Subject: Rack-carrying robots for our hospital stores

Our regional health service is tendering for 300 autonomous mobile robot chassis a year. Porters now push linen and supply racks between stores and wards, and we cannot fill those jobs. The robot should drive under a rack, raise it, carry it and set it down. Fleet software is a separate lot.

The racks stay as they are: 900 mm square, with a flat underside 300 mm above the floor and 40 mm square legs centred 430 mm from both centre lines. A full rack weighs 300 kg. They are packed by hand, seldom evenly. We need 50 mm of lift in under 5 s, and the rack's feet at least 15 mm off the floor in transit. The robot may be up to 900 mm long and 600 mm wide, and may weigh 120 kg, the limit of our service hoists.

It works indoors, dry, at 5 to 40 °C (IP20), among staff and visitors, so EN ISO 3691-4 applies. Laden speed should reach 1.4 m/s. Floors are level, but some doors have 8 mm sills. A shift is 8 hours with about twelve rack moves an hour, 40 m laden and 40 m back. Our docks charge 48 V batteries, and a recharge may take 2 hours. One technician should be able to change the battery in 30 minutes with the robot standing on the floor.

Price carries 40 % of the score, and bids above EUR 11,000 each, battery included, will be excluded. We will not pay separately for tooling.

Your prequalification lists machining, sheet metal, welding, woodwork and printing in house, and outside suppliers for castings, forgings, extrusions, mouldings, rubber, gears, springs, heat treatment, plating, wire forms, electronics and catalogue drives. That suits us.

The designer's answer:

**What fits under 300 mm**

The rack fixes the height. The deck lies 276 mm above the floor, so there are 24 mm to drive in with, and a 50 mm stroke leaves the feet 26 mm clear. The legs stand 820 mm apart inside, so a body 540 mm wide over its bumper has 140 mm on each side. I make it 800 mm long.

I count 106 kg for the robot, so 406 kg moves when laden. At 0.8 m/s² that takes 325 N, and rolling at an assumed coefficient of 0.02 takes another 80 N. Two 400 W, 48 V servo motors through 15:1 hub gearboxes give 1.27 × 15 × 0.9 = 17 N·m each. On 150 mm wheels that is 457 N together. At 3000 rpm they run 1.57 m/s.

The wheels sit at mid-length and steer by their speed difference, with a swivel caster near each corner. A steered drive wheel would need two motors as well, and its slewing bearing would stand above the wheel, where the lift has to go.

**Grip, loaded and empty**

Six wheels on a rigid frame would leave the drive wheels hanging over a dip. Springs could press them down, but I want about 700 N on each when laden. Two such springs push with 1.4 kN, and the empty robot weighs 1.04 kN: they would lift it off its casters.

So each drive wheel shares a rocker with the rear caster on its side, and grip follows the payload. The pivot lies 140 mm behind the axle. With the casters trailing, the two pivots take 250/390 of some 3.8 kN, or 1.2 kN each. The drive wheel takes 160/300 of that plus its own unit's weight, about 700 N. The rocker is 9.5 mm plate on a 20 mm pin in bronze bushes, held in a clevis formed by the side wall and a bent lug. Rubber buffers end its travel at a 10 mm sill or dip.

**Half a turn for 50 mm**

Deck and payload weigh 3.1 kN. A scissor lift this low starts with its arms nearly flat: at 10° it needs 3.1 / tan 10°, or 17.6 kN of thrust. Cranks of 25 mm throw need at most 3.1 kN × 25 mm = 78 N·m, at mid-stroke, and nothing at either end. Half a turn is the whole stroke, and the raised rack rests on a dead centre.

A third motor of the same type keeps down the cost and the spares. A 50:1 gearbox and 2:1 chains give 1.27 × 100 × 0.9 = 114 N·m, and half a turn takes 1 s at full speed. With the load centred, each chain pulls about 39 N·m / 39.5 mm = 1.0 kN.

Two 25 mm shafts lie 345 mm apart, each with two cranks. Keyed sprockets could leave them half a tooth out of step, which is 6.9° and 3 mm of height at mid-stroke. The large sprockets therefore have clamping hubs, tightened with all four rollers on gauge blocks. The bearing blocks slide outward to take up chain wear, which saves tensioners.

The rollers carry open tracks under two aluminium rails. The motor can only push the deck up, so an obstruction under a lowering empty deck feels the deck's own 170 N. Four 20 mm posts in bronze bushes take the side loads, and four keeper screws stop the deck from leaving the robot. A sensor under one post confirms that the deck itself is down before the robot drives away.

**Three hundred a year, with no tooling charge**

A cast frame would need patterns and still need machining. At this volume and price I cut the frame from S235 plate, bend it and weld it. Bores that must align are reamed after welding, and the guide and rail seats are milled then too. The shell is rolled 1.9 mm steel. The deck is aluminium: its 6.35 mm plate weighs 6.3 kg, against 18.5 kg in steel. Cranks are milled from 42CrMo4, and shafts turned and ground from C45. Most small plastic parts are printed in nylon. Two justify an injection mould: the polyurethane tyres and the stop-button cups, at 600 of each a year. The tray of the scanning slot is vacuum formed over a single tool.

Motors, gearboxes, casters, chains, scanners and drives are bought.

**Power, leads and people**

Electronics take about 75 W on average. Twelve laden and twelve empty trips of 40 m add roughly 17 W, so a shift uses about 740 Wh. A lead-acid pack of 960 Wh would weigh near 27 kg and charge overnight. I choose lithium iron phosphate: 48 V, 20 Ah, 11 kg. It slides in from the rear like a drawer and finds its plug on two pins.

Two scanners at opposite corners look out through a slot under the deck. They, the bumper and a stop button at each end act on a safety relay. A stop from 1.57 m/s takes 240 mm of reaction and 1.57² / 2 = 1.23 m on a 1.0 m/s² ramp, inside a protective field of 1.9 m.

Motor leads have slack at the rockers, no cable passes through a chain loop, and the display's lead lies in a loop that opens as the deck rises. All leads of the rear cover part at one plug.

**Building and opening it**

The frame is welded and coated, then takes casters, rockers and rail devices. The drives come up from below on their aluminium hatch, which also sheds their heat. The lift is built and timed on its bed at the bench and lowered in whole. Scanners, nose, tray, housing and deck follow, then wheels, battery and rear cover.

For a battery change, six screws free the cover and four more the pack; another four move the rear plate over to the new one. The left side door reaches the breakers. With the keeper screws out, deck, rails and posts lift off as one.

**Against the brief**

- Rack and envelope: met, at 800 × 540 × 276 mm against 900 × 600 × 300 mm.
- Payload of 300 kg: the lift drive has 114 N·m against 78; the structure awaits a proof load.
- Racks packed unevenly: missed. A high load 100 mm out may tip as the robot pulls away.
- Lift of 50 mm in under 5 s: met, as 2 × 25 mm of crank throw takes half a turn, or about 1 s at 30 rpm.
- Feet 15 mm clear: 26 mm on a level floor. With the front casters on an 8 mm sill, the body tilts about the pivots and the rear feet sink by 8 × 310/390 = 6 mm, which leaves 26 − 6 = 20 mm before the deck sags. To be tested with an uneven rack. This is why the deck mat is 8 mm thick: a 4 mm mat would leave less than 1 mm to spare.
- Mass of 120 kg: met, at 106 kg.
- Speed of 1.4 m/s: met, at 1.57 m/s.
- Sills of 8 mm: only when rolling, and to be tested. At 0.5 m/s the laden robot has 50 J, and lifting the front casters takes about 11 J. From rest they need some 1.07 kN, and the tyres grip with about 700 N at a friction of 0.5. The robot must back off for a run-up.
- Eight hours: met on paper with a new pack, at 740 Wh of the 860 that driving may use, since a tenth of the charge is held back; to be tested on real floors. A pack worn to 80 % leaves 0.8 × 860 = 690 Wh, which is too little: it needs more capacity or a planned top-up within the shift, to be settled before release.
- Recharge in 2 hours: 20 Ah at 15 A takes 1.3 hours; the charging bars are rated for 30 A. To be tested. What current do your docks give? Two hours need at least 10 A.
- Battery change in 30 minutes: fourteen screws, with the robot on the floor; to be timed.
- IP20, 5 to 40 °C and EN ISO 3691-4: designed for, to be tested and assessed.
- EUR 11,000: not costed. Three equal motors, catalogue drives and cut sheet serve it, but parts, battery, labour, tooling and stands must be added up before we bid.

Uneven packing is the main weakness. With the load's centre 1 m above the floor and 50 mm too far back, the front casters lift at about 1.3 m/s², so travel ramps stay at 0.8. A centre 100 mm out is safe only up to 600 mm high, and the robot can't tell the height. With a high load, braking also takes weight off the drive wheels: I estimate 1.15 m/s² of grip against the 1.0 ramp, still to be tested. The controller must set a tilting rack down again. But a high load 100 mm out still stands level over pivots 140 mm back, and may tip only as the robot pulls away. The lift needs load cells between its four tracks and the rails, so that the controller sets down any rack more than 50 mm out before driving; their fit, their error from friction in the posts' bushes and their price have to be worked out. How many of your racks would that turn away?

Two service costs remain. The shafts need timing again after each chain take-up, and the drives come out only downward, with the robot hoisted. Nobody may work under a hanging robot, so each workshop gets a welded steel stand, within the robots' price, and the hoist sets the robot down on it. Two tracks with end stops carry the wheels 700 mm above the floor, on feet 900 mm apart. The tracks lie 340 mm apart, which frees the 320 mm hatch, and reach further inward only under the casters. The stand is to be proof-loaded with twice the robot's weight.

The model that follows has neither the load cells nor the stand. I won't release it without them.

design.py (build123d, millimetres) builds the pieces and their assembly, and ends with product, the parts list, where each made piece names the folder of its shop programs. Its other words: bodies: what moves as one, the first standing still; joins: how the copies of a body hold; joints: a tree, each at 0 in the pose drawn; stops: copies that meet at the end of a range; couples: gears, screws, belts and cables; followers: pushed along until they touch; rolls: how it runs on the floor; cables: drawn only; order: each copy with the way it comes from, and how far; show: about six seconds of the product at work; along: threaded on before the wire is fixed; carries: the load of its use; yearly: how many are made in a year; spec: the ratings, loads, sizes and flows of such a product; drives: what moves each axis; tools: tool points with their payload. Part 1 of 4:

FILE: design.py
"""Jacking mobile robot chassis: 800 x 540 mm, 300 kg payload, 50 mm lift. The front is at -y."""
import math

from build123d import *


# ---- Stock and clearance holes
THIN, SHEET, PLATE, THICK, HEAVY = 1.9, 3.04, 4.76, 6.35, 7.94
BEND_R = {SHEET: 3.2, PLATE: 5, THICK: 8}
CLEAR = {3: 3.4, 4: 4.5, 5: 5.5, 6: 6.6, 8: 9}
SIDES = (1, -1)  # right, then left; rear, then front


def four(x, y):
    return [(x, y), (x, -y), (-x, y), (-x, -y)]


def both(points):
    """The points on the right, then their mirror images on the left."""
    return [(side * x, y) for side in SIDES for x, y in points]


def ring(d, count, first=0):
    turns = [math.radians(first + 360 * k / count) for k in range(count)]
    return [(d / 2 * math.cos(a), d / 2 * math.sin(a)) for a in turns]


# ---- Shell and what it carries
BODY_W, BODY_L, CORNER_R = 520, 780, 100
SHELL_LOW, SHELL_TOP = 56, 209
END_Y, SKIN_Y, SKIN_X = BODY_L / 2, BODY_L / 2 - THIN, BODY_W / 2 - THIN
SEAM_X, SEAM_GAP = -59, 0.5
SPLIT_Y, SPLIT_GAP = -250, 1  # behind this joint in each side, the shell slides off to the rear as one cover
TAB_Y, TAB_W, TAB_Z, TAB_SCREWS = -SPLIT_Y, 50, 171, {8: -14, 5: 12}  # four tabs on the bed hold nose and cover
BUMPER_R, BUMPER_Z = 10, 66
RECESS_Z, RECESS_H, RECESS_R, CUP_WALL = 174.5, 48, 10, 2.5
PANEL_X, PANEL_W, PANEL_DEPTH = -68.5, 87, 14
STOP_X, STOP_W, STOP_DEPTH = 87, 49, 22
STUD_OUT, EAR_T, EAR_W = 9, 4, 14  # from a recess to its weld stud
BUTTON_PITCH, PANEL_HOLE = 43, 22.3  # IEC 60947-5-1 panel hole
SOCKET_X, SOCKET_HOLES, SOCKET_BORE = (-21.5, 21), 22, 21
CAMERA_Z, BEZEL_W, BEZEL_H, BEZEL_RIM = 128.5, 91, 27.5, 4.5
BAR_Z, BAR_PITCH, BAR_W, BAR_H, BAR_DEPTH, BAR_SCREWS = 118.5, 26.5, 45, 11, 16, 28
HOLDER_W, HOLDER_H, HOLDER_SCREWS, HOLDER_T = 51, 19, 107, 12
LIGHT_Z, LIGHT_H, LIGHT_RUN, LENS_H, LENS_T = 90, 9, 14, 20, 2
TRAY_Z, TRAY_T, TRAY_R, TRAY_GAP = 201, 2.5, 10, 1.5
TRAY_TOP = TRAY_Z + TRAY_T
BRACKET_W, BRACKET_REACH, BRACKET_LIP, BRACKET_X = 38, 86.5, 29, 19
COUPLER_Y, COUPLER_W, COUPLER_L, COUPLER_H, COUPLER_FOOT, COUPLER_SCREWS = 300, 56, 26, 34, 3, both([(11, 32)])  # all the cover's leads part here
DOOR_Y, DOOR_Z, DOOR_L, DOOR_H, DOOR_R, DOOR_GAP = -145, 131, 140, 100, 12, 0.5  # a service door in each side
STRAP_W, STRAP_H, STRAP_X, STRAP_DROP = 26, 66, DOOR_L / 2 - 1, 18  # the straps slide between the frame's lips and the bed's ears
DOOR_SCREWS = [(x, z - STRAP_DROP) for x, z in four(DOOR_L / 2 - 7.5, 21)]
RELEASE_Y, RELEASE_Z = -270, 126  # the brake release's key switch, in the nose's right side
BUMPER_LEADS = {-1: -262, 1: STOP_X}  # y in the nose's right side, x in the cover's end

# ---- Scanning slot, housing and deck
HOUSING_W, HOUSING_L, HOUSING_R, HOUSING_TOP, HOUSING_DIPS = 310, 540, 20, 241, (61, 100)
LID_Z, LID_PILLARS = 231, four(120, 245)
SCANNER_X, SCANNER_Y, SCANNER_TOP, SCANNER_H, SCANNER_W = 199, 310, 241.5, 72, 56
DECK_TOP, MAT_T, MAT_INSET, SKIRT_LOW = 276, 8, 0.5, 248.5
MAT_HOLE = 9.5  # wide enough for the screws to come out
DECK_HOLE = 6  # lets the rails settle on their posts before the screws are tightened
DECK_UNDER = DECK_TOP - MAT_T - THICK
NOTCH_W, NOTCH_Y, NOTCH_R = 146, -298, 15
DECK_SCREWS = [(80, 262), (97, 262), (87, 130), (87, -47), (100, -172), (118, -172)]
RIB_H, RIB_Y, RIB_X, RIB_END, SHORT_RIB_L = 12.7, (-260, 300), (-205, 0, 205), 250, 300  # no rib comes down on a scanner
COVER_LOW, COVER_SCREWS = 257, both([(49, -332), (49, -352)])
WINDOW_W, WINDOW_L, WINDOW_Y = 39, 41, -332.5
APRON_W, APRON_ENDS = 200, (-377, -273)
APRON_FRONT, APRON_REAR = both([(83, -360)]), both([(83, -290)])

# ---- Frame
BASE_Z, BED_Z, BED_T = 57, 156, HEAVY
BASE_LOW, WALL_TOP = BASE_Z - PLATE, BED_Z - BED_T
WALL_X, WALL_END, FLANGE_EDGE, FLANGE_HOLES = 141, 353, 185, 173
WALL_OUT, FLANGE_LOW, ARCH_Y = WALL_X + PLATE, WALL_TOP - PLATE, 205
MOTOR_BAY, BULKHEAD_T = 44, PLATE
BED_SCREWS = [(FLANGE_HOLES, y) for y in (-215, -115, -50, 50, 140, 215)]
SCANNER_SCREWS = (-26, 30)  # along the flange, from the scanner's axis
GUARD_Z, GUARD_EDGE, GUARD_SCREWS = 25, 73, four(120, 66)
SKIN_GAP, BACKING_Z = 1.5, 58.5  # lips at the sides and a plate at each end back the shell behind the bumper
WING_Y, LIP_X, LIP_TOP = (-207, -83), SKIN_X - SKIN_GAP, 78
WAY, BAY_WAY, DOCK_WAY, BED_WINDOW = (22, 40, 6), (60, 42, 8), (46, 26, 4), (100, 38, 10)  # cable ways: width, height, corner
WALL_WAY, POWER_WAY = (-84, 105), (-168, 90)  # y, z; the 48 V plus cores of bus and converter have the second to themselves
BULKHEAD_WAYS, BAY_WAYS, FRONT_WAYS = both([(123, 118)]), both([(72, 115)]), [(-25, 88), (80, 126)]
BED_WAYS, BED_WINDOWS = [(-40, -100), (78, -100), (-122, 0)], [(25, -216), (0, -268)]
REAR_POST_W, REAR_POST_H, REAR_POST_Z, REAR_POST_HOLES = 28, 80, 98, [(0, 25), (0, -25)]
REAR_POST_X = WALL_X - REAR_POST_W / 2
REAR_SCREWS = both([(REAR_POST_X, REAR_POST_Z + z) for _, z in REAR_POST_HOLES])

# ---- Wheels and rockers
TRACK, WHEEL_D, WHEEL_W, TYRE_T = 440, 150, 40, 8
AXLE_Z = WHEEL_D / 2
HUB_D, RIM_CIRCLE, RIM_SCREWS, GEAR_PILOT, GEAR_CIRCLE = 90, 110, 8, 80, 94
# The body stands on the front casters and the pivots. Laden, each drive wheel bears 720 N, and at a friction of 0.5 the tyres brake with 1.15 m/s2, against a stop ramp of 1.0.
# The load's centre lies within 50 of the middle up to 1000 high, or within 100 up to 600. The front casters then stay down to 1.3 m/s2, against travel ramps of 0.8.
# If the inertial unit finds the body tilted after a lift, the controller sets the rack down again.
# Sills are taken rolling, at 0.5 m/s: the laden robot then has 50 J, and a sill of 10 under the front casters takes 14.
PIVOT_Y, PIVOT_Z, PIVOT_D, PIVOT_SPAN = 140, 85, 20, 55
ROCKER_RANGE = (-3.6, 2.8)  # a wheel on a sill of 10, and in a dip of 10
ARM_T, TUBE_D, TUBE_L, BUSH_D, BUSH_PRESS, BUFFER_H, BUFFER_Y = 9.53, 34, 50, 24, 0.04, 10, (30, 300)
ARM_TOPS = [FLANGE_LOW - BUFFER_H - (y - PIVOT_Y) * math.tan(math.radians(swing)) for y, swing in zip(BUFFER_Y, ROCKER_RANGE)]  # under the buffers
ARM_X = WALL_OUT + PIVOT_SPAN / 2
GEAR_X = ARM_X + ARM_T / 2
HUB_NECK, MOTOR_L, MOTOR_CIRCLE = 20, 119, 70
CASTER_X, CASTER_Y = {-1: 163, 1: 183}, 275
CASTER_H, CASTER_D, CASTER_TRAIL, CASTER_HOLES = 100, 75, 25, four(23, 37)
CASTER_FLANGE, CASTER_PLATE = 4, (70, 100)
SHELF_TOP = CASTER_H + HEAVY

# ---- Lift
STROKE, SHAFT_Y, SHAFT_Z, SHAFT_D, SHAFT_END_D = 50, 172.5, 186, 25, 20
THROW = STROKE / 2
TAKE_UP = (-1, 5)  # each shaft slides outward in the slots of its blocks: 12 of chain, or 2 % of wear
SLIDE_L, SLIDE_Y = TAKE_UP[1] - TAKE_UP[0], SHAFT_Y + sum(TAKE_UP) / 2
BLOCK_X, BLOCK_T, BLOCK_L, BLOCK_FEET, BLOCK_FOOT_H = 111, 17, 100, 82, 14
BLOCK_MID = BLOCK_X - BLOCK_T / 2
JACK_Y, LUG_SIDE, LUG_HOLE = SHAFT_Y - BLOCK_L / 2 - 3, 16, 9  # the lug's face behind each block; width of a lug, height of its thread
CRANK_T, ROLLER_D, TRACK_T, TRACK_W, TRACK_EAR, TRACK_SCREWS, TRACK_SINK = 13, 32, 12.7, 76, 10, 50, 2.5
TRACK_X = BLOCK_X + CRANK_T + 1 + TRACK_T / 2
TRACK_Y = [end * SLIDE_Y + THROW / 2 for end in SIDES]
KEEPER_X, KEEPER_Z, KEEPER_Y = 142.5, LID_Z - LUG_HOLE, [y + end * (TRACK_W / 2 + 4) for y, end in zip(TRACK_Y, SIDES)]
RAIL_X, RAIL_W, RAIL_T, RAIL_ENDS = 72, 69.85, 19.05, (-212, 268)
SEAT, RAIL_RELIEF = 0.5, (25, 8)  # rails and guides stand in seats that are milled after welding; a rail's end is cut back from the housing's wall
RAIL_TOP = DECK_UNDER + SEAT
RAIL_LOW = RAIL_TOP - RAIL_T
POST_X, POST_Y, POST_D, POST_L, GUIDE_D, GUIDE_H, GUIDE_CIRCLE, GUIDE_SEAT = 126, 78, 20, 125, 36, 68, 47, 58
DRIVE_X, DRIVE_Z, DRIVE_L, DRIVE_RATIO = -55, 188, 85, 50
CHAIN_PITCH, CHAIN_X, PINION_TEETH, SPROCKET_TEETH = 9.525, {-1: -70, 1: -86}, 13, 26  # ISO 606 06B-1
CHAIN_SLOT, CHAIN_SLOT_Y, CHAIN_GUARD_HOLES, CHAIN_GUARD_EAR = (17, 174, 4), 136, [(16, 75), (0, 231)], 4
CHAIN_SPAN = math.hypot(SHAFT_Y, DRIVE_Z - SHAFT_Z)
SPROCKET_SET = {-1: -3.4, 1: 2.85}  # degrees from its cranks at which each sprocket is clamped
SWITCH_X, SWITCH_Y, SWITCH_SCREWS = 70, 50, 30
DECK_SWITCH_GAP, DECK_SWITCH_TAB = 2.5, 24  # from its face up to the foot of a lowered post, and down to its tab

# ---- Electrics
BATTERY_W, BATTERY_H, BATTERY_Y, DOCK_Z = 222, 80, 57, 100
BATTERY_L = WALL_END - BATTERY_Y
BATTERY_PINS, DOCK_SCREWS = both([(98, 78)]), both([(32, DOCK_Z)])
BATTERY_SCREWS, BATTERY_PIN_L = both([(90, 73), (90, 118)]), 22
PIN_BUSH_BORE, PIN_BUSH_D, PIN_BUSH_L = 10.4, 18, 12  # DIN 179; the pins are in their bushes 7 before the plug meets its socket
DRIVE_HATCH_SCREWS, BATTERY_HATCH_SCREWS = both([(152, -95), (152, -195)]), both([(127, 115), (127, 190)])
SERVO_X, SERVO_Y, SERVO_SCREWS = (-90, 0, 90), -147, 130
SERVO_HOLES = [(x, SERVO_Y + end * SERVO_SCREWS / 2) for x in SERVO_X for end in SIDES]
CONTROLLER_Y, CONTROLLER_SCREWS, CONTROLLER_MOUNTS = -285, four(79, 25), four(55, 58)
DIN_X, DIN_Y, DIN_Z, DIN_L, DIN_SCREWS = FLANGE_EDGE, DOOR_Y, 128, 130, 100
END_CLAMP_W, END_CLAMP_L, END_CLAMP_H = 6, 44, 35  # one at each end of a row of rail devices
DUMP_X, DUMP_Z, DUMP_SCREWS = 80, 88, both([(52, 0)])
PRECHARGE_AT, PRECHARGE_SCREWS = (-162, -172), [(9.9, 9.15), (-9.9, -9.15)]
DIODE_AT, DIODE_SCREWS = (-162, 172), [(0, 15), (0, -15)]  # SOT-227
BOARD_W, BOARD_L, BOARD_R, BOARD_T, BOARD_Z, BOARD_HOLES, BOARD_HOLE_D = 90, 70, 3, 1.6, BED_Z + 8, four(40, 30), 3.2
BOARD_AT = {"Power board": (15, -105), "Output board": (2, 100)}
POWER_INLET, POWER_OUTLETS, INLET_PITCH = (-33, 0), [(x, -14) for x in (-3, 15, 33)], 7.2
OUTPUT_CHANNELS, OUTPUT_LINK, OUTPUT_INLET, OUTPUT_SWITCHES = [(x, 22) for x in (-28, -14, 0, 14, 28)], (1, -24), (-34, -14), [(36, -2), (36, -14)]
SPEAKER_X, SPEAKER_Z, SPEAKER_SCREWS, CAMERA_SCREWS = -92, 120, 46, 45
ANTENNAS = both([(165, 100)])

DIN_HOLES = both([(DIN_SCREWS / 2, 0)])
BASE_TAPS = [p for p in GUARD_SCREWS if p[1] < 0] + DRIVE_HATCH_SCREWS
BRACKET_SEAT, TRAY_SCREWS = (BRACKET_X, BRACKET_REACH - SKIN_Y), four(238, TAB_Y)
COUPLER_FEET = [(BRACKET_X + x, COUPLER_Y - y) for x, y in COUPLER_SCREWS]
CHAIN_GUARD_SCREWS = [(CHAIN_X[end] + end * x, end * y) for end in SIDES for x, y in CHAIN_GUARD_HOLES]
BLOCK_SCREWS = [(x, y + end * BLOCK_FEET / 2) for x, y in four(BLOCK_MID, SLIDE_Y) for end in SIDES]
GUIDE_SCREWS = [(x + u, y + v) for x, y in four(POST_X, POST_Y) for u, v in ring(GUIDE_CIRCLE, 4, 45) if u * x < 0 or v * y < 0]
BOARD_POSTS = [(x + u, y + v) for x, y in BOARD_AT.values() for u, v in BOARD_HOLES]
SWITCH_FEET = [(SWITCH_X, SHAFT_Y + end * SWITCH_SCREWS) for end in SIDES]
PRECHARGE_FEET, DIODE_FEET = ([(x + u, y + v) for u, v in screws] for (x, y), screws in ((PRECHARGE_AT, PRECHARGE_SCREWS), (DIODE_AT, DIODE_SCREWS)))
BED_TAPS = {3: BOARD_POSTS + PRECHARGE_FEET + TRAY_SCREWS, 4: GUIDE_SCREWS + APRON_REAR + DIODE_FEET + COUPLER_FEET + CHAIN_GUARD_SCREWS,
            5: [BRACKET_SEAT] + LID_PILLARS + SWITCH_FEET, 6: BLOCK_SCREWS + ANTENNAS}
WALL_TAPS = {5: [end * (SCANNER_Y + dy) for end in SIDES for dy in SCANNER_SCREWS] + [y for _, y in BED_SCREWS]}

LOW = (Align.CENTER, Align.CENTER, Align.MIN)
HIGH = (Align.CENTER, Align.CENTER, Align.MAX)
CUT = Mode.SUBTRACT


# ---- Features that many pieces share
def holes(points, d):
    """Round holes in the open sketch."""
    with Locations(*points):
        Circle(d / 2, mode=CUT)


def windows(points, w, h, r):
    """Round-cornered windows in the open sketch."""
    with Locations(*points):
        RectangleRounded(w, h, r, mode=CUT)


def outline(points, r=0):
    """A polygon with round corners; a third number in a point is that corner's own radius."""
    corners = [p[:2] for p in points]
    if sum(a[0] * b[1] - a[1] * b[0] for a, b in zip(corners, corners[1:] + corners[:1])) < 0:
        corners.reverse()
    with BuildSketch(mode=Mode.PRIVATE) as sketch:
        Polygon(*corners, align=None)
        for x, y, *own in points:
            if radius := own[0] if own else r:
                fillet(sketch.vertices().sort_by_distance((x, y, 0))[0], radius)
    return sketch.sketch


def mirrored(half):
    """The corners of a whole outline from those of its right half."""
    return half + [(-x, *rest) for x, *rest in reversed(half)]


def folded(points, t):
    """The section of a strip with square bends: points are its left face, and the metal lies to their right."""
    ways = [(Vector(*b) - Vector(*a)).normalized() for a, b in zip(points, points[1:])]
    near, far = [], []
    for point, come, go in zip(points, ways[:1] + ways, ways + ways[-1:]):
        turn = round(come.cross(go).Z)
        across = (come + go if turn else go).cross(Vector(0, 0, t))
        radii = {1: (BEND_R[t], BEND_R[t] + t), -1: (BEND_R[t] + t, BEND_R[t]), 0: (0, 0)}[turn]
        near.append((*point, radii[0]))
        far.append((point[0] + across.X, point[1] + across.Y, radii[1]))
    return outline(near + far[::-1])


def turned(profile):
    """Revolves a half section of (radius, z) corners about z, in the open part."""
    revolve(Plane.XZ * outline(profile), Axis.Z)


def drill(plane, points, d, depth=None, point=False):
    """Holes into the open part, against the plane's normal; through if no depth is given."""
    with Locations(plane), Locations(*points):
        Cylinder(d / 2, depth or 2000, align=HIGH if depth else Align.CENTER, mode=CUT)
        if point:
            with Locations((0, 0, -depth)):
                Cone(0, d / 2, 0.3 * d, align=HIGH, mode=CUT)


def tap(plane, points, size, depth):
    """Blind threads, drilled three pitches deeper."""
    drill(plane, points, size, depth)
    drill(plane, points, size - PITCH[size], depth + 3 * PITCH[size], point=True)


PITCH = {3: 0.5, 4: 0.7, 5: 0.8, 6: 1, 8: 1.25}


def hoop(w, l, r, t):
    """The plan of a round-cornered wall."""
    with BuildSketch(mode=Mode.PRIVATE) as sketch:
        RectangleRounded(w, l, r)
        RectangleRounded(w - 2 * t, l - 2 * t, r - t, mode=CUT)
    return sketch.sketch


def end_wall(end, y):
    """A plane across the robot at that end, with x and z as its axes."""
    return Plane.XZ.offset(-end * y)


# ---- Shell
def joint(end):
    """The edge of the nose (-1) or of the cover (1); the piece lies on the plane's upper side."""
    return Plane((0, SPLIT_Y + end * SPLIT_GAP / 2, 0), z_dir=(0, end, 0))


def skin():
    """The white wall all round, with its openings."""
    with BuildPart(mode=Mode.PRIVATE) as part:
        extrude(Plane.XY.offset(SHELL_LOW) * hoop(BODY_W, BODY_L, CORNER_R, THIN), SHELL_TOP - SHELL_LOW)
        for end in SIDES:
            with BuildSketch(end_wall(end, END_Y)):
                with Locations((PANEL_X, RECESS_Z)):
                    RectangleRounded(PANEL_W, RECESS_H, RECESS_R)
                with Locations((STOP_X, RECESS_Z)):
                    RectangleRounded(STOP_W, RECESS_H, RECESS_R)
                if end < 0:
                    with Locations((0, CAMERA_Z)):
                        SlotOverall(BEZEL_W - 4, BEZEL_H - 4)
                else:
                    with Locations((0, BAR_Z)), GridLocations(0, BAR_PITCH, 1, 2):
                        RectangleRounded(HOLDER_W + 0.5, HOLDER_H + 0.5, 2.25)
                    with Locations(*both([(HOLDER_SCREWS / 2, BAR_Z)])):
                        Circle(CLEAR[3] / 2)
                    with Locations((BUMPER_LEADS[1], BUMPER_Z)):
                        Circle(3)
            extrude(amount=2 * THIN, both=True, mode=CUT)
        for side in SIDES:
            with BuildSketch(Plane.YZ.offset(side * BODY_W / 2)):
                with Locations((DOOR_Y, DOOR_Z)):
                    RectangleRounded(DOOR_L, DOOR_H, DOOR_R)
                if side > 0:
                    with Locations((RELEASE_Y, RELEASE_Z)):
                        Circle(PANEL_HOLE / 2)
                    with Locations((BUMPER_LEADS[-1], BUMPER_Z)):
                        Circle(3)
                for size, y in TAB_SCREWS.items():
                    with Locations(*both([(TAB_Y + y, TAB_Z)])):
                        Circle(CLEAR[size] / 2)
            extrude(amount=2 * THIN, both=True, mode=CUT)
        # A light slot runs round each corner and sweeps down to a point at both ends.
        start_x, start_y = BODY_W / 2 - CORNER_R, END_Y - CORNER_R
        for sx, sy in four(1, 1):
            with Locations((sx * (start_x + CORNER_R), sy * (start_y + CORNER_R), LIGHT_Z)):
                Box(2 * CORNER_R, 2 * CORNER_R, LIGHT_H, align=LOW, mode=CUT)
            for plane, way, start in ((end_wall(sy, END_Y), sx, start_x), (Plane.YZ.offset(sx * BODY_W / 2), sy, start_y)):
                tip = start - LIGHT_RUN
                with BuildSketch(plane):
                    with BuildLine():
                        Polyline((way * tip, LIGHT_Z), (way * start, LIGHT_Z), (way * start, LIGHT_Z + LIGHT_H), (way * (tip + 11), LIGHT_Z + LIGHT_H))
                        TangentArc((way * (tip + 11), LIGHT_Z + LIGHT_H), (way * tip, LIGHT_Z), tangent=(-way, 0))
                    make_face()
                extrude(amount=2 * THIN, both=True, mode=CUT)
    return part.part


def make_shell():
    """The nose: one strip, rolled round both front corners."""
    with BuildPart() as part:
        add(skin())
        split(bisect_by=joint(-1))
    return part.part


def cover_strip(side):
    """From the joint along one side, and round the corner to the seam at the rear."""
    with BuildPart() as part:
        add(skin())
        split(bisect_by=joint(1))
        split(bisect_by=Plane((SEAM_X + side * SEAM_GAP / 2, 0, 0), z_dir=(side, 0, 0)))
    return part.part


def make_right_cover():
    return cover_strip(1)


def make_left_cover():
    return cover_strip(-1)


def make_seam_strap():
    """Spot welded behind the seam, it joins the cover's two strips. It lies about the ear of the bars' holder"""
    with BuildPart() as part:
        with BuildSketch():
            add(outline([(-18, -52), (22, -52), (22, 27), (-18, 27), (-18, 9), (3, 9), (3, -9), (-18, -9)], 3))
        extrude(amount=THIN)
    return part.part


def make_side_door():
    """Flush in the shell, over breakers and terminals"""
    with BuildPart() as part:
        with BuildSketch():
            RectangleRounded(DOOR_L - 2 * DOOR_GAP, DOOR_H - 2 * DOOR_GAP, DOOR_R - DOOR_GAP)
            holes(DOOR_SCREWS, CLEAR[4])
        extrude(amount=THIN)
    return part.part


def make_door_strap():
    """Spot welded behind each end of a door's opening"""
    with BuildPart() as part:
        with BuildSketch():
            RectangleRounded(STRAP_W, STRAP_H, 3)
            holes([(x - STRAP_X, y + STRAP_DROP) for x, y in DOOR_SCREWS if x > 0], 4)
        extrude(amount=SHEET)
    return part.part


def end_bracket(foot, screws, d):
    """Its web is spot welded to the end of the shell; the foot lies on the lift bed and the lip carries the tray."""
    high = TRAY_Z - BED_Z
    with BuildPart() as part:
        extrude(Plane.XZ * folded([(foot, 0), (0, 0), (0, high), (BRACKET_LIP, high)], SHEET), BRACKET_W / 2, both=True)
        drill(Plane.XY.offset(SHEET), screws, d, SHEET)
    return part.part


def make_shell_bracket():
    """In the nose, screwed to the bed"""
    return end_bracket(BRACKET_REACH + 9, [(BRACKET_REACH, 0)], CLEAR[6])


def make_cover_bracket():
    """In the cover; it slides onto the bed and leads the cover's plug into its socket"""
    reach = SKIN_Y - COUPLER_Y
    return end_bracket(reach - 2, [(reach - y, x) for x, y in COUPLER_SCREWS], 4)


def make_shell_tab():
    """Welded to an ear of the bed. For hoisting, M8 eye bolts take the place of the four large screws, under a spreader bar:
    at twice the robot's weight the ears bear 95 MPa"""
    with BuildPart() as part:
        with BuildSketch():
            add(outline(mirrored([(TAB_W / 2, WALL_TOP - TAB_Z, 0), (TAB_W / 2, 12, 6)])))
            for size, y in TAB_SCREWS.items():
                holes([(y, 0)], size)
        extrude(amount=HEAVY)
    return part.part


COUPLER_NOSE = (44, 12, 20)


def coupler_half(low):
    """Half of the drawer connector in the open part. It mates at y = 0, z = 0 lies on the bed, and its leads leave at the sides and the back."""
    with Locations((0, 0.1, low)):
        Box(COUPLER_W, COUPLER_L - 0.1, COUPLER_H - low, align=(Align.CENTER, Align.MIN, Align.MIN))
        Box(BRACKET_W - 2, COUPLER_SCREWS[0][1] + 6, COUPLER_FOOT, align=(Align.CENTER, Align.MIN, Align.MIN))
    drill(Plane.XY, COUPLER_SCREWS, CLEAR[4])


def make_cover_plug():
    """Its tapered nose floats by 2 each way"""
    with BuildPart() as part:
        coupler_half(SHEET)
        with Locations((0, 1 - COUPLER_NOSE[1] / 2, (COUPLER_H + SHEET) / 2)):
            Box(COUPLER_NOSE[0] - 0.6, COUPLER_NOSE[1], COUPLER_NOSE[2] - 0.6)
        chamfer(part.edges().group_by(Axis.Y)[0], 3)
    return part.part


def make_cover_socket():
    """On the bed"""
    with BuildPart() as part:
        coupler_half(0)
        with Locations((0, COUPLER_NOSE[1] / 2, (COUPLER_H + SHEET) / 2)):
            Box(*COUPLER_NOSE, mode=CUT)
    return part.part


CUP_DRAFT = 1


def recess(width, depth):
    """The room inside a cup."""
    with BuildPart(mode=Mode.PRIVATE) as part:
        with BuildSketch():
            RectangleRounded(width, RECESS_H, RECESS_R)
        extrude(amount=depth - THIN, dir=(0, 0, -1), taper=CUP_DRAFT)
        fillet(part.edges().group_by(Axis.Z)[0], 3)
    return part.part


def cup(width, depth):
    """A recess in the open part: its rim lies on z = 0 behind the shell, and two ears take the weld studs."""
    with BuildSketch(mode=Mode.PRIVATE) as outside:
        RectangleRounded(width + 2 * CUP_WALL, RECESS_H + 2 * CUP_WALL, RECESS_R + CUP_WALL)
    with BuildSketch(mode=Mode.PRIVATE) as ears:
        SlotCenterToCenter(width + 2 * STUD_OUT, EAR_W)
    bowl = extrude(outside.sketch, depth - THIN + CUP_WALL, dir=(0, 0, -1), taper=CUP_DRAFT, mode=Mode.PRIVATE)
    add(bowl.fillet(3 + CUP_WALL, bowl.edges().group_by(Axis.Z)[0]))
    extrude(ears.sketch, EAR_T, dir=(0, 0, -1), taper=CUP_DRAFT)
    add(recess(width, depth), mode=CUT)
    drill(Plane.XY, both([(width / 2 + STUD_OUT, 0)]), CLEAR[4])
    drill(Plane.XY, both([(width / 2 + STUD_OUT, 0)]), 10.6, 1.5)


def make_button_cup():
    with BuildPart() as part:
        cup(PANEL_W, PANEL_DEPTH)
        drill(Plane.XY, both([(BUTTON_PITCH / 2, 0)]), PANEL_HOLE)
    return part.part


def make_stop_cup():
    with BuildPart() as part:
        cup(STOP_W, STOP_DEPTH)
        drill(Plane.XY, [(0, 0)], PANEL_HOLE)
    return part.part


def make_socket_cup():
    screws = [(x + u, v) for x in SOCKET_X for u, v in four(SOCKET_HOLES / 2, SOCKET_HOLES / 2)]
    with BuildPart() as part:
        cup(PANEL_W, PANEL_DEPTH)
        with Locations(Plane.XY.offset(THIN - PANEL_DEPTH - CUP_WALL)), Locations(*screws):
            Cylinder(3, 3.5, align=HIGH)
        drill(Plane.XY, [(x, 0) for x in SOCKET_X], SOCKET_BORE)
        drill(Plane.XY, screws, 1.7)
    return part.part


def make_camera_bezel():
    """Pushed into the shell from outside, which is z = 0."""
    with BuildPart() as part:
        with BuildSketch():
            SlotOverall(BEZEL_W, BEZEL_H)
        extrude(amount=2)
        fillet(part.edges().group_by(Axis.Z)[-1], 1)
        with BuildSketch():
            SlotOverall(BEZEL_W - 4.3, BEZEL_H - 4.3)
        extrude(amount=-3.5)
        with BuildSketch(Plane.XY.offset(-1.5)):
            SlotOverall(BEZEL_W - 2 * BEZEL_RIM, BEZEL_H - 2 * BEZEL_RIM)
        extrude(amount=4, mode=CUT)
        with BuildSketch():
            SlotOverall(BEZEL_W - 2 * BEZEL_RIM - 3, BEZEL_H - 2 * BEZEL_RIM - 3)
        extrude(amount=-4, mode=CUT)
    return part.part


def make_camera_window():
    with BuildPart() as part:
        with BuildSketch():
            SlotOverall(BEZEL_W - 2 * BEZEL_RIM - 0.4, BEZEL_H - 2 * BEZEL_RIM - 0.4)
        extrude(amount=LENS_T)
    return part.part


def corner_band(radius, t, run):
    """The plan of a strip that follows a corner of the shell, about the corner's centre."""
    return outline([(-run, radius), (radius, radius, radius), (radius, -run), (radius - t, -run), (radius - t, radius - t, radius - t), (-run, radius - t)])


def make_corner_lens():
    with BuildPart() as part:
        extrude(corner_band(CORNER_R - THIN, LENS_T, LIGHT_RUN + 8), LENS_H / 2, both=True)
    return part.part


def make_light_strip():
    """Sleeved LED strip, stuck behind the lens"""
    with BuildPart() as part:
        extrude(corner_band(CORNER_R - THIN - LENS_T, 4, LIGHT_RUN), 5, both=True)
    return part.part


def sensing_edge(end):
    """Half-round, bonded round the foot of the nose (-1) or of the cover (1)."""
    with BuildPart() as part:
        with BuildSketch(mode=Mode.PRIVATE) as plan:
            RectangleRounded(BODY_W, BODY_L, CORNER_R)
        with BuildSketch(Plane.YZ) as section:
            with Locations((END_Y, 0)):
                Circle(BUMPER_R)
                Rectangle(BUMPER_R, 2 * BUMPER_R, align=(Align.MIN, Align.CENTER), mode=Mode.INTERSECT)
        sweep(section.sketch, plan.wire())
        split(bisect_by=joint(end))
    return part.part


def make_bumper():
    return sensing_edge(-1)


def make_cover_bumper():
    return sensing_edge(1)


BAR_SEAT, BAR_THREAD, BAR_CHAMFER = -6, 9, 0.8  # the seat lies behind the shell
HOLDER_REACH = SKIN_Y - WALL_END - PLATE - 0.5  # its ribs end just short of the rear plate
BAR_SLEEVE = 7  # brass, so that lug and bar are clamped metal to metal


def make_bar_holder():
    """Insulator of the charging bars; z = 0 lies on the inside of the shell. Three ribs part the poles and pass the push of docking to the frame."""
    bars = [(0, end * BAR_PITCH / 2) for end in SIDES]
    screws = [(x, y) for _, y in bars for x in (BAR_SCREWS / 2, -BAR_SCREWS / 2)]
    with BuildPart() as part:
        with BuildSketch():
            RectangleRounded(HOLDER_W + 6, BAR_PITCH + HOLDER_H + 6, 4)
        extrude(amount=-HOLDER_T)
        with BuildSketch():
            with GridLocations(0, (BAR_PITCH + HOLDER_H) / 2, 1, 3):
                RectangleRounded(HOLDER_W - 2, 4, 1)
        extrude(amount=-HOLDER_REACH)
        with BuildSketch():
            SlotCenterToCenter(HOLDER_SCREWS, 14)
        extrude(amount=-8)
        with BuildSketch():
            with Locations(*bars):
                RectangleRounded(HOLDER_W, HOLDER_H, 2)
        extrude(amount=THIN + 3)
        with BuildSketch(Plane.XY.offset(BAR_SEAT)):
            with Locations(*bars):
                Rectangle(BAR_W + 0.4, BAR_H + 0.4)
        extrude(amount=BAR_DEPTH, mode=CUT)
        drill(Plane.XY, screws, BAR_SLEEVE + 0.3)
        drill(Plane.XY, both([(HOLDER_SCREWS / 2, 0)]), 4, 6.5)
    return part.part


def make_charging_bar():
    with BuildPart() as part:
        Box(BAR_W, BAR_H, BAR_DEPTH, align=HIGH)
        chamfer(part.edges().group_by(Axis.Z)[0], BAR_CHAMFER)
        tap(Plane.XY, both([(BAR_SCREWS / 2, 0)]), 5, BAR_THREAD)
    return part.part


# ---- Scanning slot
SCANNERS = [(SCANNER_X, -SCANNER_Y), (-SCANNER_X, SCANNER_Y)]
DISPLAY_LEAD, LEAD_HOLE = (16, -228), 13  # through the housing's lid


def dish(inset):
    """The room inside the tray's outer face, less inset; it runs on above the rim."""
    edge = THIN + TRAY_GAP + inset
    with BuildPart(mode=Mode.PRIVATE) as part:
        with BuildSketch(Plane.XY.offset(inset)):
            RectangleRounded(BODY_W - 2 * edge, BODY_L - 2 * edge, CORNER_R - edge)
        extrude(amount=TRAY_R + 5)
        fillet(part.edges().group_by(Axis.Z)[0], TRAY_R - inset)
    return part.part


def tray_windows():
    with BuildSketch(mode=Mode.PRIVATE) as sketch:
        RectangleRounded(HOUSING_W - 8, HOUSING_L - 14, HOUSING_R - 4)
        with Locations(*SCANNERS):
            RectangleRounded(SCANNER_W + 3, SCANNER_W + 3, 7, rotation=45)
    return sketch.sketch


def make_slot_tray():
    with BuildPart() as part:
        add(dish(0))
        add(dish(TRAY_T), mode=CUT)
        split(bisect_by=Plane.XY.offset(SHELL_TOP - TRAY_Z), keep=Keep.BOTTOM)
        extrude(tray_windows(), TRAY_T, mode=CUT)
        drill(Plane.XY, TRAY_SCREWS + APRON_FRONT + APRON_REAR, CLEAR[4])
    return part.part


def make_housing_wall():
    with BuildPart() as part:
        extrude(hoop(HOUSING_W, HOUSING_L, HOUSING_R, THIN), HOUSING_TOP - TRAY_TOP)
        with Locations((0, -HOUSING_L / 2, 0)):
            Box(0.4, 10, 100, mode=CUT)  # the seam
        with Locations(*[(side * sum(HOUSING_DIPS) / 2, -HOUSING_L / 2, LID_Z + THIN - TRAY_TOP) for side in SIDES]):
            Box(HOUSING_DIPS[1] - HOUSING_DIPS[0], 10, 20, align=LOW, mode=CUT)
        drill(Plane.YZ, [(y, KEEPER_Z - TRAY_TOP) for y in KEEPER_Y], 11.5)  # the keeper screws
    return part.part


def make_housing_lid():
    """Welded into the wall, under the rails"""
    with BuildPart() as part:
        with BuildSketch():
            RectangleRounded(HOUSING_W - 2 * THIN, HOUSING_L - 2 * THIN, HOUSING_R - THIN)
            windows(both([(TRACK_X, y) for y in TRACK_Y]), TRACK_T + 4, TRACK_W + 2 * TRACK_EAR + 4, 2)
            holes(four(POST_X, POST_Y), POST_D + 4)
            holes(LID_PILLARS, CLEAR[5])
            holes([DISPLAY_LEAD], LEAD_HOLE)
        extrude(amount=THIN)
    return part.part


def screw_lug(t):
    """Welded on by its lower edge; z = 0 is the face toward the work."""
    with BuildPart() as part:
        with BuildSketch():
            add(outline(mirrored([(LUG_SIDE / 2, -LUG_HOLE, 0), (LUG_SIDE / 2, LUG_SIDE / 2, 4)])))
            holes([(0, 0)], 6)
        extrude(amount=t)
    return part.part


def make_keeper_lug():
    """Under the lid; its screw stands over an ear of a track and keeps the deck on the robot"""
    return screw_lug(PLATE)


def make_tray_plate():
    """Lies on the tray, in front of the housing."""
    with BuildPart() as part:
        with BuildSketch():
            add(outline(mirrored([(APRON_W / 2, y) for y in APRON_ENDS]), 2))
            holes(APRON_FRONT + APRON_REAR, CLEAR[4])
        extrude(amount=SHEET)
    return part.part


DISPLAY_H, DISPLAY_SOCKET, COVER_SINK, CARRIER_Y = 5, (DISPLAY_LEAD[0], WINDOW_Y), MAT_T, 5 - END_Y


def make_display_carrier():
    """Welded under the deck's notch"""
    with BuildPart() as part:
        with BuildSketch():
            add(outline(mirrored([(NOTCH_W / 2 + 12, CARRIER_Y), (NOTCH_W / 2 + 12, NOTCH_Y + 12)]), 4))
            holes(COVER_SCREWS, 3)
            windows([DISPLAY_SOCKET], 10, 14, 2)
        extrude(amount=PLATE)
    return part.part


def make_display_cover():
    """Rides flush in the deck's notch; z = 0 lies on the carrier, whose edge the front lip hides."""
    high, gap, wall = DECK_TOP - DECK_UNDER, 1.5, 2.5

    def plan(inset):
        half = NOTCH_W / 2 - gap - inset
        return outline(mirrored([(half, inset - END_Y, 1), (half, NOTCH_Y - gap - inset, NOTCH_R - gap - inset)]))
    with BuildPart() as part:
        extrude(plan(0), high)
        fillet(part.edges().group_by(Axis.Z)[-1], 0.8)
        extrude(plan(wall), high - wall, mode=CUT)
        extrude(outline(mirrored([(NOTCH_W / 2 - gap, -END_Y, 1), (NOTCH_W / 2 - gap, wall - END_Y, 0)])), COVER_LOW - DECK_UNDER)
        with Locations(*COVER_SCREWS):
            Cylinder(6, high - 1, align=LOW)
        with BuildSketch(Plane.XY.offset(high - 1)):
            with Locations((0, WINDOW_Y)):
                Rectangle(WINDOW_W + 9, WINDOW_L + 9)
        extrude(amount=DISPLAY_H + 1 - high)
        with Locations((0, WINDOW_Y, 0)):
            Box(WINDOW_W, WINDOW_L, 2 * high, align=LOW, mode=CUT)
        drill(Plane.XY, COVER_SCREWS, CLEAR[3])
        drill(Plane.XY.offset(high), COVER_SCREWS, 6.5, COVER_SINK)
    return part.part


def make_grommet():
    """Guards the display's lead in the housing's lid"""
    with BuildPart() as part:
        r = LEAD_HOLE / 2
        turned([(r - 1, -THIN - 0.7), (r, -THIN - 0.7), (r + 0.5, -THIN), (r, -THIN), (r, 0), (r + 1.5, 0), (r + 1.5, 1), (r - 1, 1)])
    return part.part


def make_display():
    with BuildPart() as part:
        Box(WINDOW_W + 7, WINDOW_L + 7, DISPLAY_H, align=LOW)
        with Locations((0, 0, DISPLAY_H)):
            Box(WINDOW_W - 0.6, WINDOW_L - 0.6, 1.5, align=LOW)
        with Locations((DISPLAY_SOCKET[0], 0, 0)):
            Box(6, 10, PLATE, align=HIGH)
    return part.part


SCANNER_HOLES = ring(56, 4)
SCANNER_SOCKETS = [Rot(0, 0, 135) * Pos(SCANNER_W / 2, side * 13, 16) * Rot(0, 90, 0) for side in SIDES]  # M12: supply with safety outputs, and data


def make_scanner():
    """Its square foot stands at 45 degrees, so that the field covers one end and one side."""
    with BuildPart() as part:
        with BuildSketch():
            RectangleRounded(SCANNER_W, SCANNER_W, 6, rotation=45)
        extrude(amount=40)
        chamfer(part.edges().group_by(Axis.Z)[-1], 1)
        turned([(0, 40), (24, 40), (23, 57.5, 1.5), (21, 58), (20.5, SCANNER_H, 6), (0, SCANNER_H)])
        with Locations(Plane.XY.offset(40)), Locations(*ring(62, 4)):
            Cylinder(2.5, 1.2, align=LOW)
        with Locations(*SCANNER_SOCKETS):
            Cylinder(6, 8, align=LOW)
        drill(Plane.YX, SCANNER_HOLES, 4, 8)
    return part.part


SCANNER_FEET = [(FLANGE_HOLES - SCANNER_X, -dy) for dy in SCANNER_SCREWS]
SCANNER_LOW = SCANNER_TOP - SCANNER_H


def make_scanner_plate():
    """Levelled by shims on its spacers"""
    with BuildPart() as part:
        with BuildSketch():
            add(outline([(-36, -39), (8, -39), (38, -8), (38, 8), (8, 37), (-36, 37)], 6))
            holes(SCANNER_HOLES, CLEAR[4])
            holes(SCANNER_FEET, CLEAR[5])
        extrude(amount=PLATE)
    return part.part


# ---- Deck
def deck_corners(inset):
    """The deck's outline with the notch for the display."""
    x, y, r = BODY_W / 2 - inset, END_Y - inset, CORNER_R - inset
    return mirrored([(NOTCH_W / 2, NOTCH_Y, NOTCH_R), (NOTCH_W / 2, -y, 0), (x, -y, r), (x, y, r)])


def rail_seat():
    """The plan of a seat in the deck's underside, about its middle"""
    with BuildSketch(mode=Mode.PRIVATE) as sketch:
        RectangleRounded(RAIL_W + 10, RAIL_ENDS[1] - RAIL_ENDS[0] + 10, 10)
    return sketch.sketch


RAIL_MIDDLES = both([(RAIL_X + RAIL_W / 2, sum(RAIL_ENDS) / 2)])


def make_deck_plate(seats=True):
    """The welded deck is straightened to 0.4, and both rails' seats are then milled in one plane."""
    with BuildPart() as part:
        extrude(outline(deck_corners(SHEET)), THICK)
        if seats:
            with BuildSketch():
                with Locations(*RAIL_MIDDLES):
                    add(rail_seat())
            extrude(amount=SEAT, mode=CUT)
        drill(Plane.XY, both(DECK_SCREWS), DECK_HOLE)
    return part.part


def make_deck_skirt():
    high = DECK_TOP - MAT_T - SKIRT_LOW
    with BuildPart() as part:
        extrude(hoop(BODY_W, BODY_L, CORNER_R, SHEET), high)
        opening = outline(mirrored([(NOTCH_W / 2 + 24, 0), (NOTCH_W / 2, 9.5), (NOTCH_W / 2, high)]))
        extrude(end_wall(-1, END_Y) * opening, 2 * SHEET, both=True, mode=CUT)
    return part.part


CROSS_RIB_L, LONG_RIB_L = BODY_W - 2 * SHEET - 4, RIB_END - RIB_Y[0] - THICK / 2


def make_cross_rib():
    with BuildPart() as part:
        Box(CROSS_RIB_L, THICK, RIB_H)
    return part.part


def make_short_rib():
    with BuildPart() as part:
        Box(SHORT_RIB_L, THICK, RIB_H)
    return part.part


def make_long_rib():
    with BuildPart() as part:
        Box(LONG_RIB_L, THICK, RIB_H)
    return part.part


def make_deck_mat():
    with BuildPart() as part:
        with BuildSketch():
            add(outline(deck_corners(MAT_INSET)))
            holes(both(DECK_SCREWS), MAT_HOLE)
        extrude(amount=MAT_T)
    return part.part


# ---- Frame
def make_base_plate():
    """Under the front bulkhead, with a wing under the rail devices on each side; the drive hatch closes it from below."""
    half = [(131, -GUARD_EDGE, 3), (131, WING_Y[0], 3), (LIP_X + 9, WING_Y[0], 0), (LIP_X + 9, WING_Y[1], 0), (WALL_OUT, WING_Y[1], 2), (WALL_OUT, 4 - MOTOR_BAY, 2)]
    inner, high = LIP_X - PLATE, LIP_TOP - BASE_LOW
    with BuildPart() as part:
        extrude(Plane.XZ * folded([(-inner, high), (-inner, PLATE), (inner, PLATE), (inner, high)], PLATE), -WING_Y[0])
        extrude(outline(mirrored(half)), high, mode=Mode.INTERSECT)
        drill(Plane.XY, BASE_TAPS, 5)
    return part.part


def make_rear_sill():
    """Under the rear bulkhead and the walls; its two arms guide the battery."""
    inner = BATTERY_W / 2 + 2
    with BuildPart() as part:
        with BuildSketch():
            add(outline(mirrored([(WALL_OUT, MOTOR_BAY - 4), (WALL_OUT, ARCH_Y), (inner, ARCH_Y), (inner, BATTERY_Y - 2)]), 2))
            holes([p for p in GUARD_SCREWS if p[1] > 0] + BATTERY_HATCH_SCREWS, 5)
        extrude(amount=PLATE)
    return part.part


def make_side_wall():
    """The right one. Its inner face is x = 0."""
    high, arch = WALL_TOP - BASE_Z, SHELF_TOP - BASE_Z
    with BuildPart() as part:
        extrude(Plane.XZ * folded([(0, 0), (0, high), (FLANGE_EDGE - WALL_X, high)], PLATE), WALL_END, both=True)
        with BuildSketch(Plane.YZ):
            for end in SIDES:
                add(outline([(end * ARCH_Y, 0), (end * ARCH_Y, 25, 10), (end * 225, arch, 10), (end * 322, arch, 10), (end * 340, 18, 10), (end * 340, 0)]))
            RectangleRounded(2 * MOTOR_BAY - 12, 126, 10)
            with Locations((WALL_WAY[0], WALL_WAY[1] - BASE_Z)):
                RectangleRounded(*BAY_WAY)
            with Locations((POWER_WAY[0], POWER_WAY[1] - BASE_Z)):
                RectangleRounded(*WAY, rotation=90)
            with Locations((PIVOT_Y, PIVOT_Z - BASE_Z)):
                Circle(PIVOT_D / 2)
        extrude(amount=PLATE, mode=CUT)
        for size, places in {**WALL_TAPS, CLEAR[6]: BUFFER_Y}.items():
            drill(Plane.XY.offset(high), [(FLANGE_HOLES - WALL_X, y) for y in places], size, PLATE)
    return part.part


def make_left_side_wall():
    with BuildPart() as part:
        add(mirror(make_side_wall(), Plane.YZ, mode=Mode.PRIVATE))
    return part.part


def make_bulkhead():
    """One on each side of the motor bay; the rear one carries the battery's plug and the bushes for its pins."""
    with BuildPart() as part:
        with BuildSketch():
            add(outline(mirrored([(WALL_X, BASE_Z), (WALL_X, WALL_TOP - 2)]), 2))
            windows([(0, DOCK_Z)], *DOCK_WAY)
            windows(BAY_WAYS, *BAY_WAY)
            windows(BULKHEAD_WAYS, *WAY)
            holes(BATTERY_PINS, PIN_BUSH_D)
            holes(DOCK_SCREWS, 4)
        extrude(amount=BULKHEAD_T)
    return part.part


CAMERA_HOLES = both([(CAMERA_SCREWS / 2, CAMERA_Z)])
SPEAKER_HOLES = [(SPEAKER_X + side * SPEAKER_SCREWS / 2, SPEAKER_Z) for side in SIDES]


def end_plate(low):
    return outline(mirrored([(WALL_OUT + 4, low), (WALL_OUT + 4, WALL_TOP - 3)]), 4)


def make_front_plate():
    with BuildPart() as part:
        with BuildSketch():
            add(end_plate(BASE_LOW))
            windows(FRONT_WAYS, WAY[1], WAY[0], WAY[2])
            holes(CAMERA_HOLES, CLEAR[3])
            holes(SPEAKER_HOLES, 3)
            holes([(DUMP_X + x, DUMP_Z) for x, _ in DUMP_SCREWS], 4)
        extrude(amount=PLATE)
    return part.part


def make_rear_plate():
    """Ties the walls, and stands behind the charging bars. It is screwed to the battery, which it draws out like the front of a drawer."""
    with BuildPart() as part:
        with BuildSketch():
            add(end_plate(BASE_Z - 1))
            holes(REAR_SCREWS, CLEAR[6])
            holes(BATTERY_SCREWS, CLEAR[5])
        extrude(amount=PLATE)
    return part.part

def make_rear_post():
    """Welded inside the end of each wall; the rear plate is screwed to it."""
    with BuildPart() as part:
        with BuildSketch():
            RectangleRounded(REAR_POST_W, REAR_POST_H, 2)
            holes(REAR_POST_HOLES, 6)
        extrude(amount=HEAVY)
    return part.part


def make_bumper_backing():
    """Welded edge-on to each end plate; its horns run round the corners, clear of the casters. It bears 1.8 kN at 170 MPa."""
    inset, root = THIN + SKIN_GAP, WALL_END + PLATE
    with BuildPart() as part:
        with BuildSketch():
            RectangleRounded(BODY_W - 2 * inset, BODY_L - 2 * inset, CORNER_R - inset)
            add(outline(mirrored([(WALL_OUT + 6, root, 3), (162, 348, 8), (195, 348, 30), (222, 338, 30), (246, 310, 3), (BODY_W / 2, 310), (BODY_W / 2, END_Y)])), mode=Mode.INTERSECT)
        extrude(amount=PLATE)
    return part.part


def make_device_panel():
    """Upright between a wing and the wall's flange, about its rail; the cables pass under it."""
    half, foot = (WING_Y[1] - WING_Y[0]) / 2, BASE_Z - DIN_Z
    with BuildPart() as part:
        with BuildSketch():
            add(outline(mirrored([(half - 8, foot + 28, 6), (half - 8, foot, 0), (half, foot, 0), (half, FLANGE_LOW - DIN_Z, 0)])))
            holes(DIN_HOLES, 4)
        extrude(amount=SHEET)
    return part.part


def make_caster_gusset():
    """Stands over the swivel of a front caster, between its plate, the wall and the flange under the bed."""
    high, top, toe = FLANGE_LOW - SHELF_TOP, FLANGE_EDGE - WALL_OUT, CASTER_X[-1] + CASTER_PLATE[1] / 2 - WALL_OUT - 5
    with BuildPart() as part:
        extrude(outline([(0, 5), (5, 0), (toe, 0), (toe, 6), (top, high), (6, high), (0, high - 6)]), PLATE)
    return part.part


def make_caster_plate():
    with BuildPart() as part:
        with BuildSketch():
            RectangleRounded(*CASTER_PLATE, 8)
            holes(CASTER_HOLES, 8)
        extrude(amount=HEAVY)
    return part.part


LUG_TOP, LUG_W, PIN_SCREWS = 50, 56, both([(16.5, 0)])


def make_pivot_lug():
    """With the wall it makes the rocker's clevis. The wall's outer face is x = 0, and the pin lies on the x axis."""
    out = PIVOT_SPAN + THICK
    with BuildPart() as part:
        extrude(Plane.XZ * folded([(0, LUG_TOP), (out, LUG_TOP), (out, -24)], THICK), LUG_W / 2, both=True)
        chamfer(part.edges().group_by(Axis.Z)[0].filter_by(Axis.X), 10)
        drill(Plane.YZ, [(0, 0)], PIVOT_D)
        drill(Plane.YZ, PIN_SCREWS, 4)
    return part.part


def make_lug_cheek():
    """Welded to each end of a lug, to the wall and to its flange; it straddles the rocker arm."""
    foot, top, out, arch = BASE_Z - PIVOT_Z, FLANGE_LOW - PIVOT_Z, PIVOT_SPAN + THICK, LUG_TOP - 5
    with BuildPart() as part:
        extrude(outline([(0, foot), (8, foot), (19, 5), (19, arch, 3), (37, arch, 3), (50, 8), (out, 8), (out, LUG_TOP), (FLANGE_EDGE - WALL_OUT, top), (8, top), (0, top - 8)]), THICK)
    return part.part


def make_motor_guard():
    half = [(GUARD_EDGE, BASE_LOW), (MOTOR_BAY + 6, BASE_LOW), (MOTOR_BAY + 6, GUARD_Z + SHEET)]
    with BuildPart() as part:
        section = folded([(-y, z) for y, z in half] + [(y, z) for y, z in reversed(half)], SHEET)
        extrude(Plane.YZ * section, WALL_X, both=True)
        drill(Plane.XY, GUARD_SCREWS, CLEAR[5])
    return part.part


# ---- Rockers and wheels
GEAR_HOLES, MOTOR_HOLES, RIM_HOLES = ring(GEAR_CIRCLE, 6), ring(MOTOR_CIRCLE, 4, 45), ring(RIM_CIRCLE, RIM_SCREWS)


def make_rocker_arm():
    """About the wheel's axis: x runs to the rear and y up. The root of the tail is 29 deep: 105 MPa under the caster's 150 kg."""
    crown, top = (z - AXLE_Z for z in ARM_TOPS)
    shelf, seat, tail, hump = SHELF_TOP - AXLE_Z, CASTER_Y - CASTER_PLATE[1] / 2 - 7, CASTER_Y + 45, FLANGE_LOW - 6.5 - AXLE_Z
    with BuildPart() as part:
        with BuildSketch():
            add(outline([(-57, crown, 30), (-57, -48, 40), (48, -48, 25), (85, -20, 20), (PIVOT_Y + 35, -20, 20), (seat, 16, 8), (seat, shelf, 6),
                         (tail, shelf, 0), (tail, top, 5), (280, top, 20), (245, hump, 20), (218, hump, 15), (192, crown - 3, 12), (90, crown - 3, 50), (55, crown, 50)]))
            holes([(0, 0)], GEAR_PILOT)
            holes(GEAR_HOLES, CLEAR[6])
            holes([(PIVOT_Y, PIVOT_Z - AXLE_Z)], TUBE_D + 0.2)
        extrude(amount=ARM_T)
    return part.part


def make_pivot_tube():
    with BuildPart() as part:
        Cylinder(TUBE_D / 2, TUBE_L)
        Cylinder(BUSH_D / 2, TUBE_L, mode=CUT)
        chamfer(part.edges().filter_by(GeomType.CIRCLE), 0.5)
    return part.part


def make_pivot_bush():
    with BuildPart() as part:
        bore, outside = PIVOT_D / 2 + 0.01, (BUSH_D + BUSH_PRESS) / 2
        turned([(bore, -18), (outside, -18), (outside, 0), (14, 0), (14, 2), (bore, 2)])
    return part.part


PIN_L, PIN_FIT, PIN_HEAD = THICK + PIVOT_SPAN + PLATE + 3, PIVOT_D - 0.03, 4
PIN_PROFILE = [(0, PIN_HEAD), (21, PIN_HEAD), (21.5, PIN_HEAD - 0.5), (21.5, 0), (PIN_FIT / 2, 0), (PIN_FIT / 2, 2 - PIN_L), (PIN_FIT / 2 - 1, -PIN_L), (0, -PIN_L)]


def make_pivot_pin():
    with BuildPart() as part:
        turned(PIN_PROFILE)
        drill(Plane.XY, PIN_SCREWS, CLEAR[4])
    return part.part


def make_buffer():
    with BuildPart() as part:
        turned([(0, -BUFFER_H), (9, -BUFFER_H, 2), (10, 0), (3, 0), (3, 15), (0, 15)])
    return part.part


MOTOR_SOCKETS = {"power": -82, "encoder": -106}


def make_servo_motor():
    """Stator, brake and encoder; 60 mm servo flange with a 50 pilot and four holes on a 70 circle."""
    with BuildPart() as part:
        with BuildSketch():
            RectangleRounded(60, 60, 9)
        extrude(amount=-MOTOR_L)
        with BuildSketch(Plane.XY.offset(-8)):
            with Locations(*four(27, 27)):
                RectangleRounded(16, 16, 4)
        extrude(amount=-MOTOR_L, mode=CUT)
        for joint in (-64, -96):  # where brake and encoder begin
            extrude(Plane.XY.offset(joint) * hoop(62, 62, 10, 1.6), 1, mode=CUT)
        Cylinder(24.98, 3, align=LOW)
        with Locations(*[(0, 30, z) for z in MOTOR_SOCKETS.values()]):
            Box(24, 20, 16)
        drill(Plane.XY, MOTOR_HOLES, CLEAR[5])
        drill(Plane.XY.offset(3), [(0, 0)], 17.1, 108)
    return part.part


def make_servo_rotor():
    with BuildPart() as part:
        turned([(0, -104.9), (8.5, -104.9), (8.5, 3), (7, 3), (7, 29.5), (6.5, 30), (0, 30)])
        with Locations((0, 6.5, 17)):
            Box(5, 5, 20)  # DIN 6885 key
    return part.part


def motor_face(plane):
    """The seat for a servo motor in the open part, against the plane's normal."""
    drill(plane, [(0, 0)], 50, 3.5)
    drill(plane, [(0, 0)], 19, 5)
    drill(plane.offset(-4.9), [(0, 0)], 28.1, 28.2)
    drill(plane, MOTOR_HOLES, 5, 12)


def sun_shaft(length):
    """A gearbox's input in the open part: it takes the motor's shaft and key, and z = 0 is the motor's face."""
    turned([(7, 5), (14, 5), (14, 33), (8, 33), (8, length), (0, length), (0, 31), (7, 31)])
    with Locations((0, 6.5, 17.5)):
        Box(5, 5.4, 27, mode=CUT)


RIM_SEAT = TRACK / 2 - WHEEL_W / 2 - GEAR_X


def make_hub_carrier():
    """The fixed part of the planetary hub gearbox; z = 0 lies on the rocker arm."""
    with BuildPart() as part:
        pilot = GEAR_PILOT / 2 - 0.02
        turned([(0, -HUB_NECK), (pilot - 1, -HUB_NECK), (pilot, 1 - HUB_NECK), (pilot, 0), (53, 0), (53, 12), (30, 12), (30, 56), (0, 56)])
        motor_face(Plane.YX.offset(HUB_NECK))
        drill(Plane.XY, [(0, 0)], 16.1)
        drill(Plane.YX, [(y, x) for x, y in GEAR_HOLES], 6, 12)
    return part.part


def make_hub_drum():
    """Ring gear and output bearings in one turning housing."""
    hub = HUB_D / 2 - 0.02
    with BuildPart() as part:
        turned([(30.05, 12.1), (50, 12.1), (50, 13), (62, 13), (62, RIM_SEAT), (hub, RIM_SEAT), (hub, RIM_SEAT + WHEEL_W - 2), (hub - 1, RIM_SEAT + WHEEL_W - 1),
                (38, RIM_SEAT + WHEEL_W - 1), (37, RIM_SEAT + WHEEL_W + 1), (0, RIM_SEAT + WHEEL_W + 1), (0, 56.5), (30.05, 56.5)])
        drill(Plane.XY, RIM_HOLES, 5)
        drill(Plane.XY.offset(RIM_SEAT + WHEEL_W + 1), ring(44, 8, 22.5), 5.5, 1.5)
    return part.part


def make_hub_sun():
    with BuildPart() as part:
        sun_shaft(HUB_NECK + 56)
    return part.part


RIM_D, RIM_SINK, RIM_SINK_D = WHEEL_D - 2 * TYRE_T, 7, 10


def make_rim():
    with BuildPart() as part:
        Cylinder(RIM_D / 2, WHEEL_W, align=LOW)
        Cylinder(HUB_D / 2, WHEEL_W, align=LOW, mode=CUT)
        chamfer([e for e in part.edges().filter_by(GeomType.CIRCLE) if e.radius < RIM_D / 2 - 1], 1)
        with Locations(Plane.XY.offset(WHEEL_W)), Locations(*RIM_HOLES):
            CounterBoreHole(CLEAR[5] / 2, RIM_SINK_D / 2, RIM_SINK)
    return part.part


TYRE_CROWN = 0.4  # gives the mould its draft


def make_tyre():
    with BuildPart() as part:
        edge = WHEEL_D / 2 - TYRE_CROWN
        turned([(RIM_D / 2, 0), (edge, 0, 4), (WHEEL_D / 2, WHEEL_W / 2 - 2.5), (WHEEL_D / 2, WHEEL_W / 2 + 2.5), (edge, WHEEL_W, 4), (RIM_D / 2, WHEEL_W)])
    return part.part


# ---- Twin-wheel caster, about its swivel on the floor
CASTER_AXLE = Plane.YZ.shift_origin((0, CASTER_TRAIL, CASTER_D / 2))
FORK_IN, FORK_OUT = 25.5, 28.5


def make_caster_head():
    with BuildPart() as part:
        with BuildSketch(Plane.XY.offset(CASTER_H)):
            RectangleRounded(68, 95, 8)
            holes(CASTER_HOLES, CLEAR[8])
        extrude(amount=-CASTER_FLANGE)
        turned([(0, CASTER_H), (31, CASTER_H), (31, 87), (10, 87), (10, 78.9), (14, 78.9), (14, 77), (0, 77)])
    return part.part


def make_caster_fork():
    with BuildPart() as part:
        with BuildSketch(Plane.YZ):
            add(outline([(-28, 82, 0), (-28, 70, 4), (CASTER_TRAIL - 2, 17, 12), (CASTER_TRAIL + 16, 30, 12), (28, 82, 0)]))
        extrude(amount=FORK_OUT, both=True)
        with Locations((0, 0, 79)):
            Box(2 * FORK_IN, 200, 100, align=HIGH, mode=CUT)
        with Locations((0, 0, 82)):
            Cylinder(31, 4.9, align=LOW)
        drill(Plane.XY, [(0, 0)], 20.1)
        drill(CASTER_AXLE, [(0, 0)], 8)
    return part.part


def make_caster_wheel():
    with BuildPart() as part:
        r = CASTER_D / 2
        turned([(4.04, -12.5), (9, -12.5), (9, -10), (27, -10), (28, -12.2), (r, -12.2, 6), (r, 12.2, 6), (28, 12.2), (27, 10), (9, 10), (9, 12.5), (4.04, 12.5)])
    return part.part
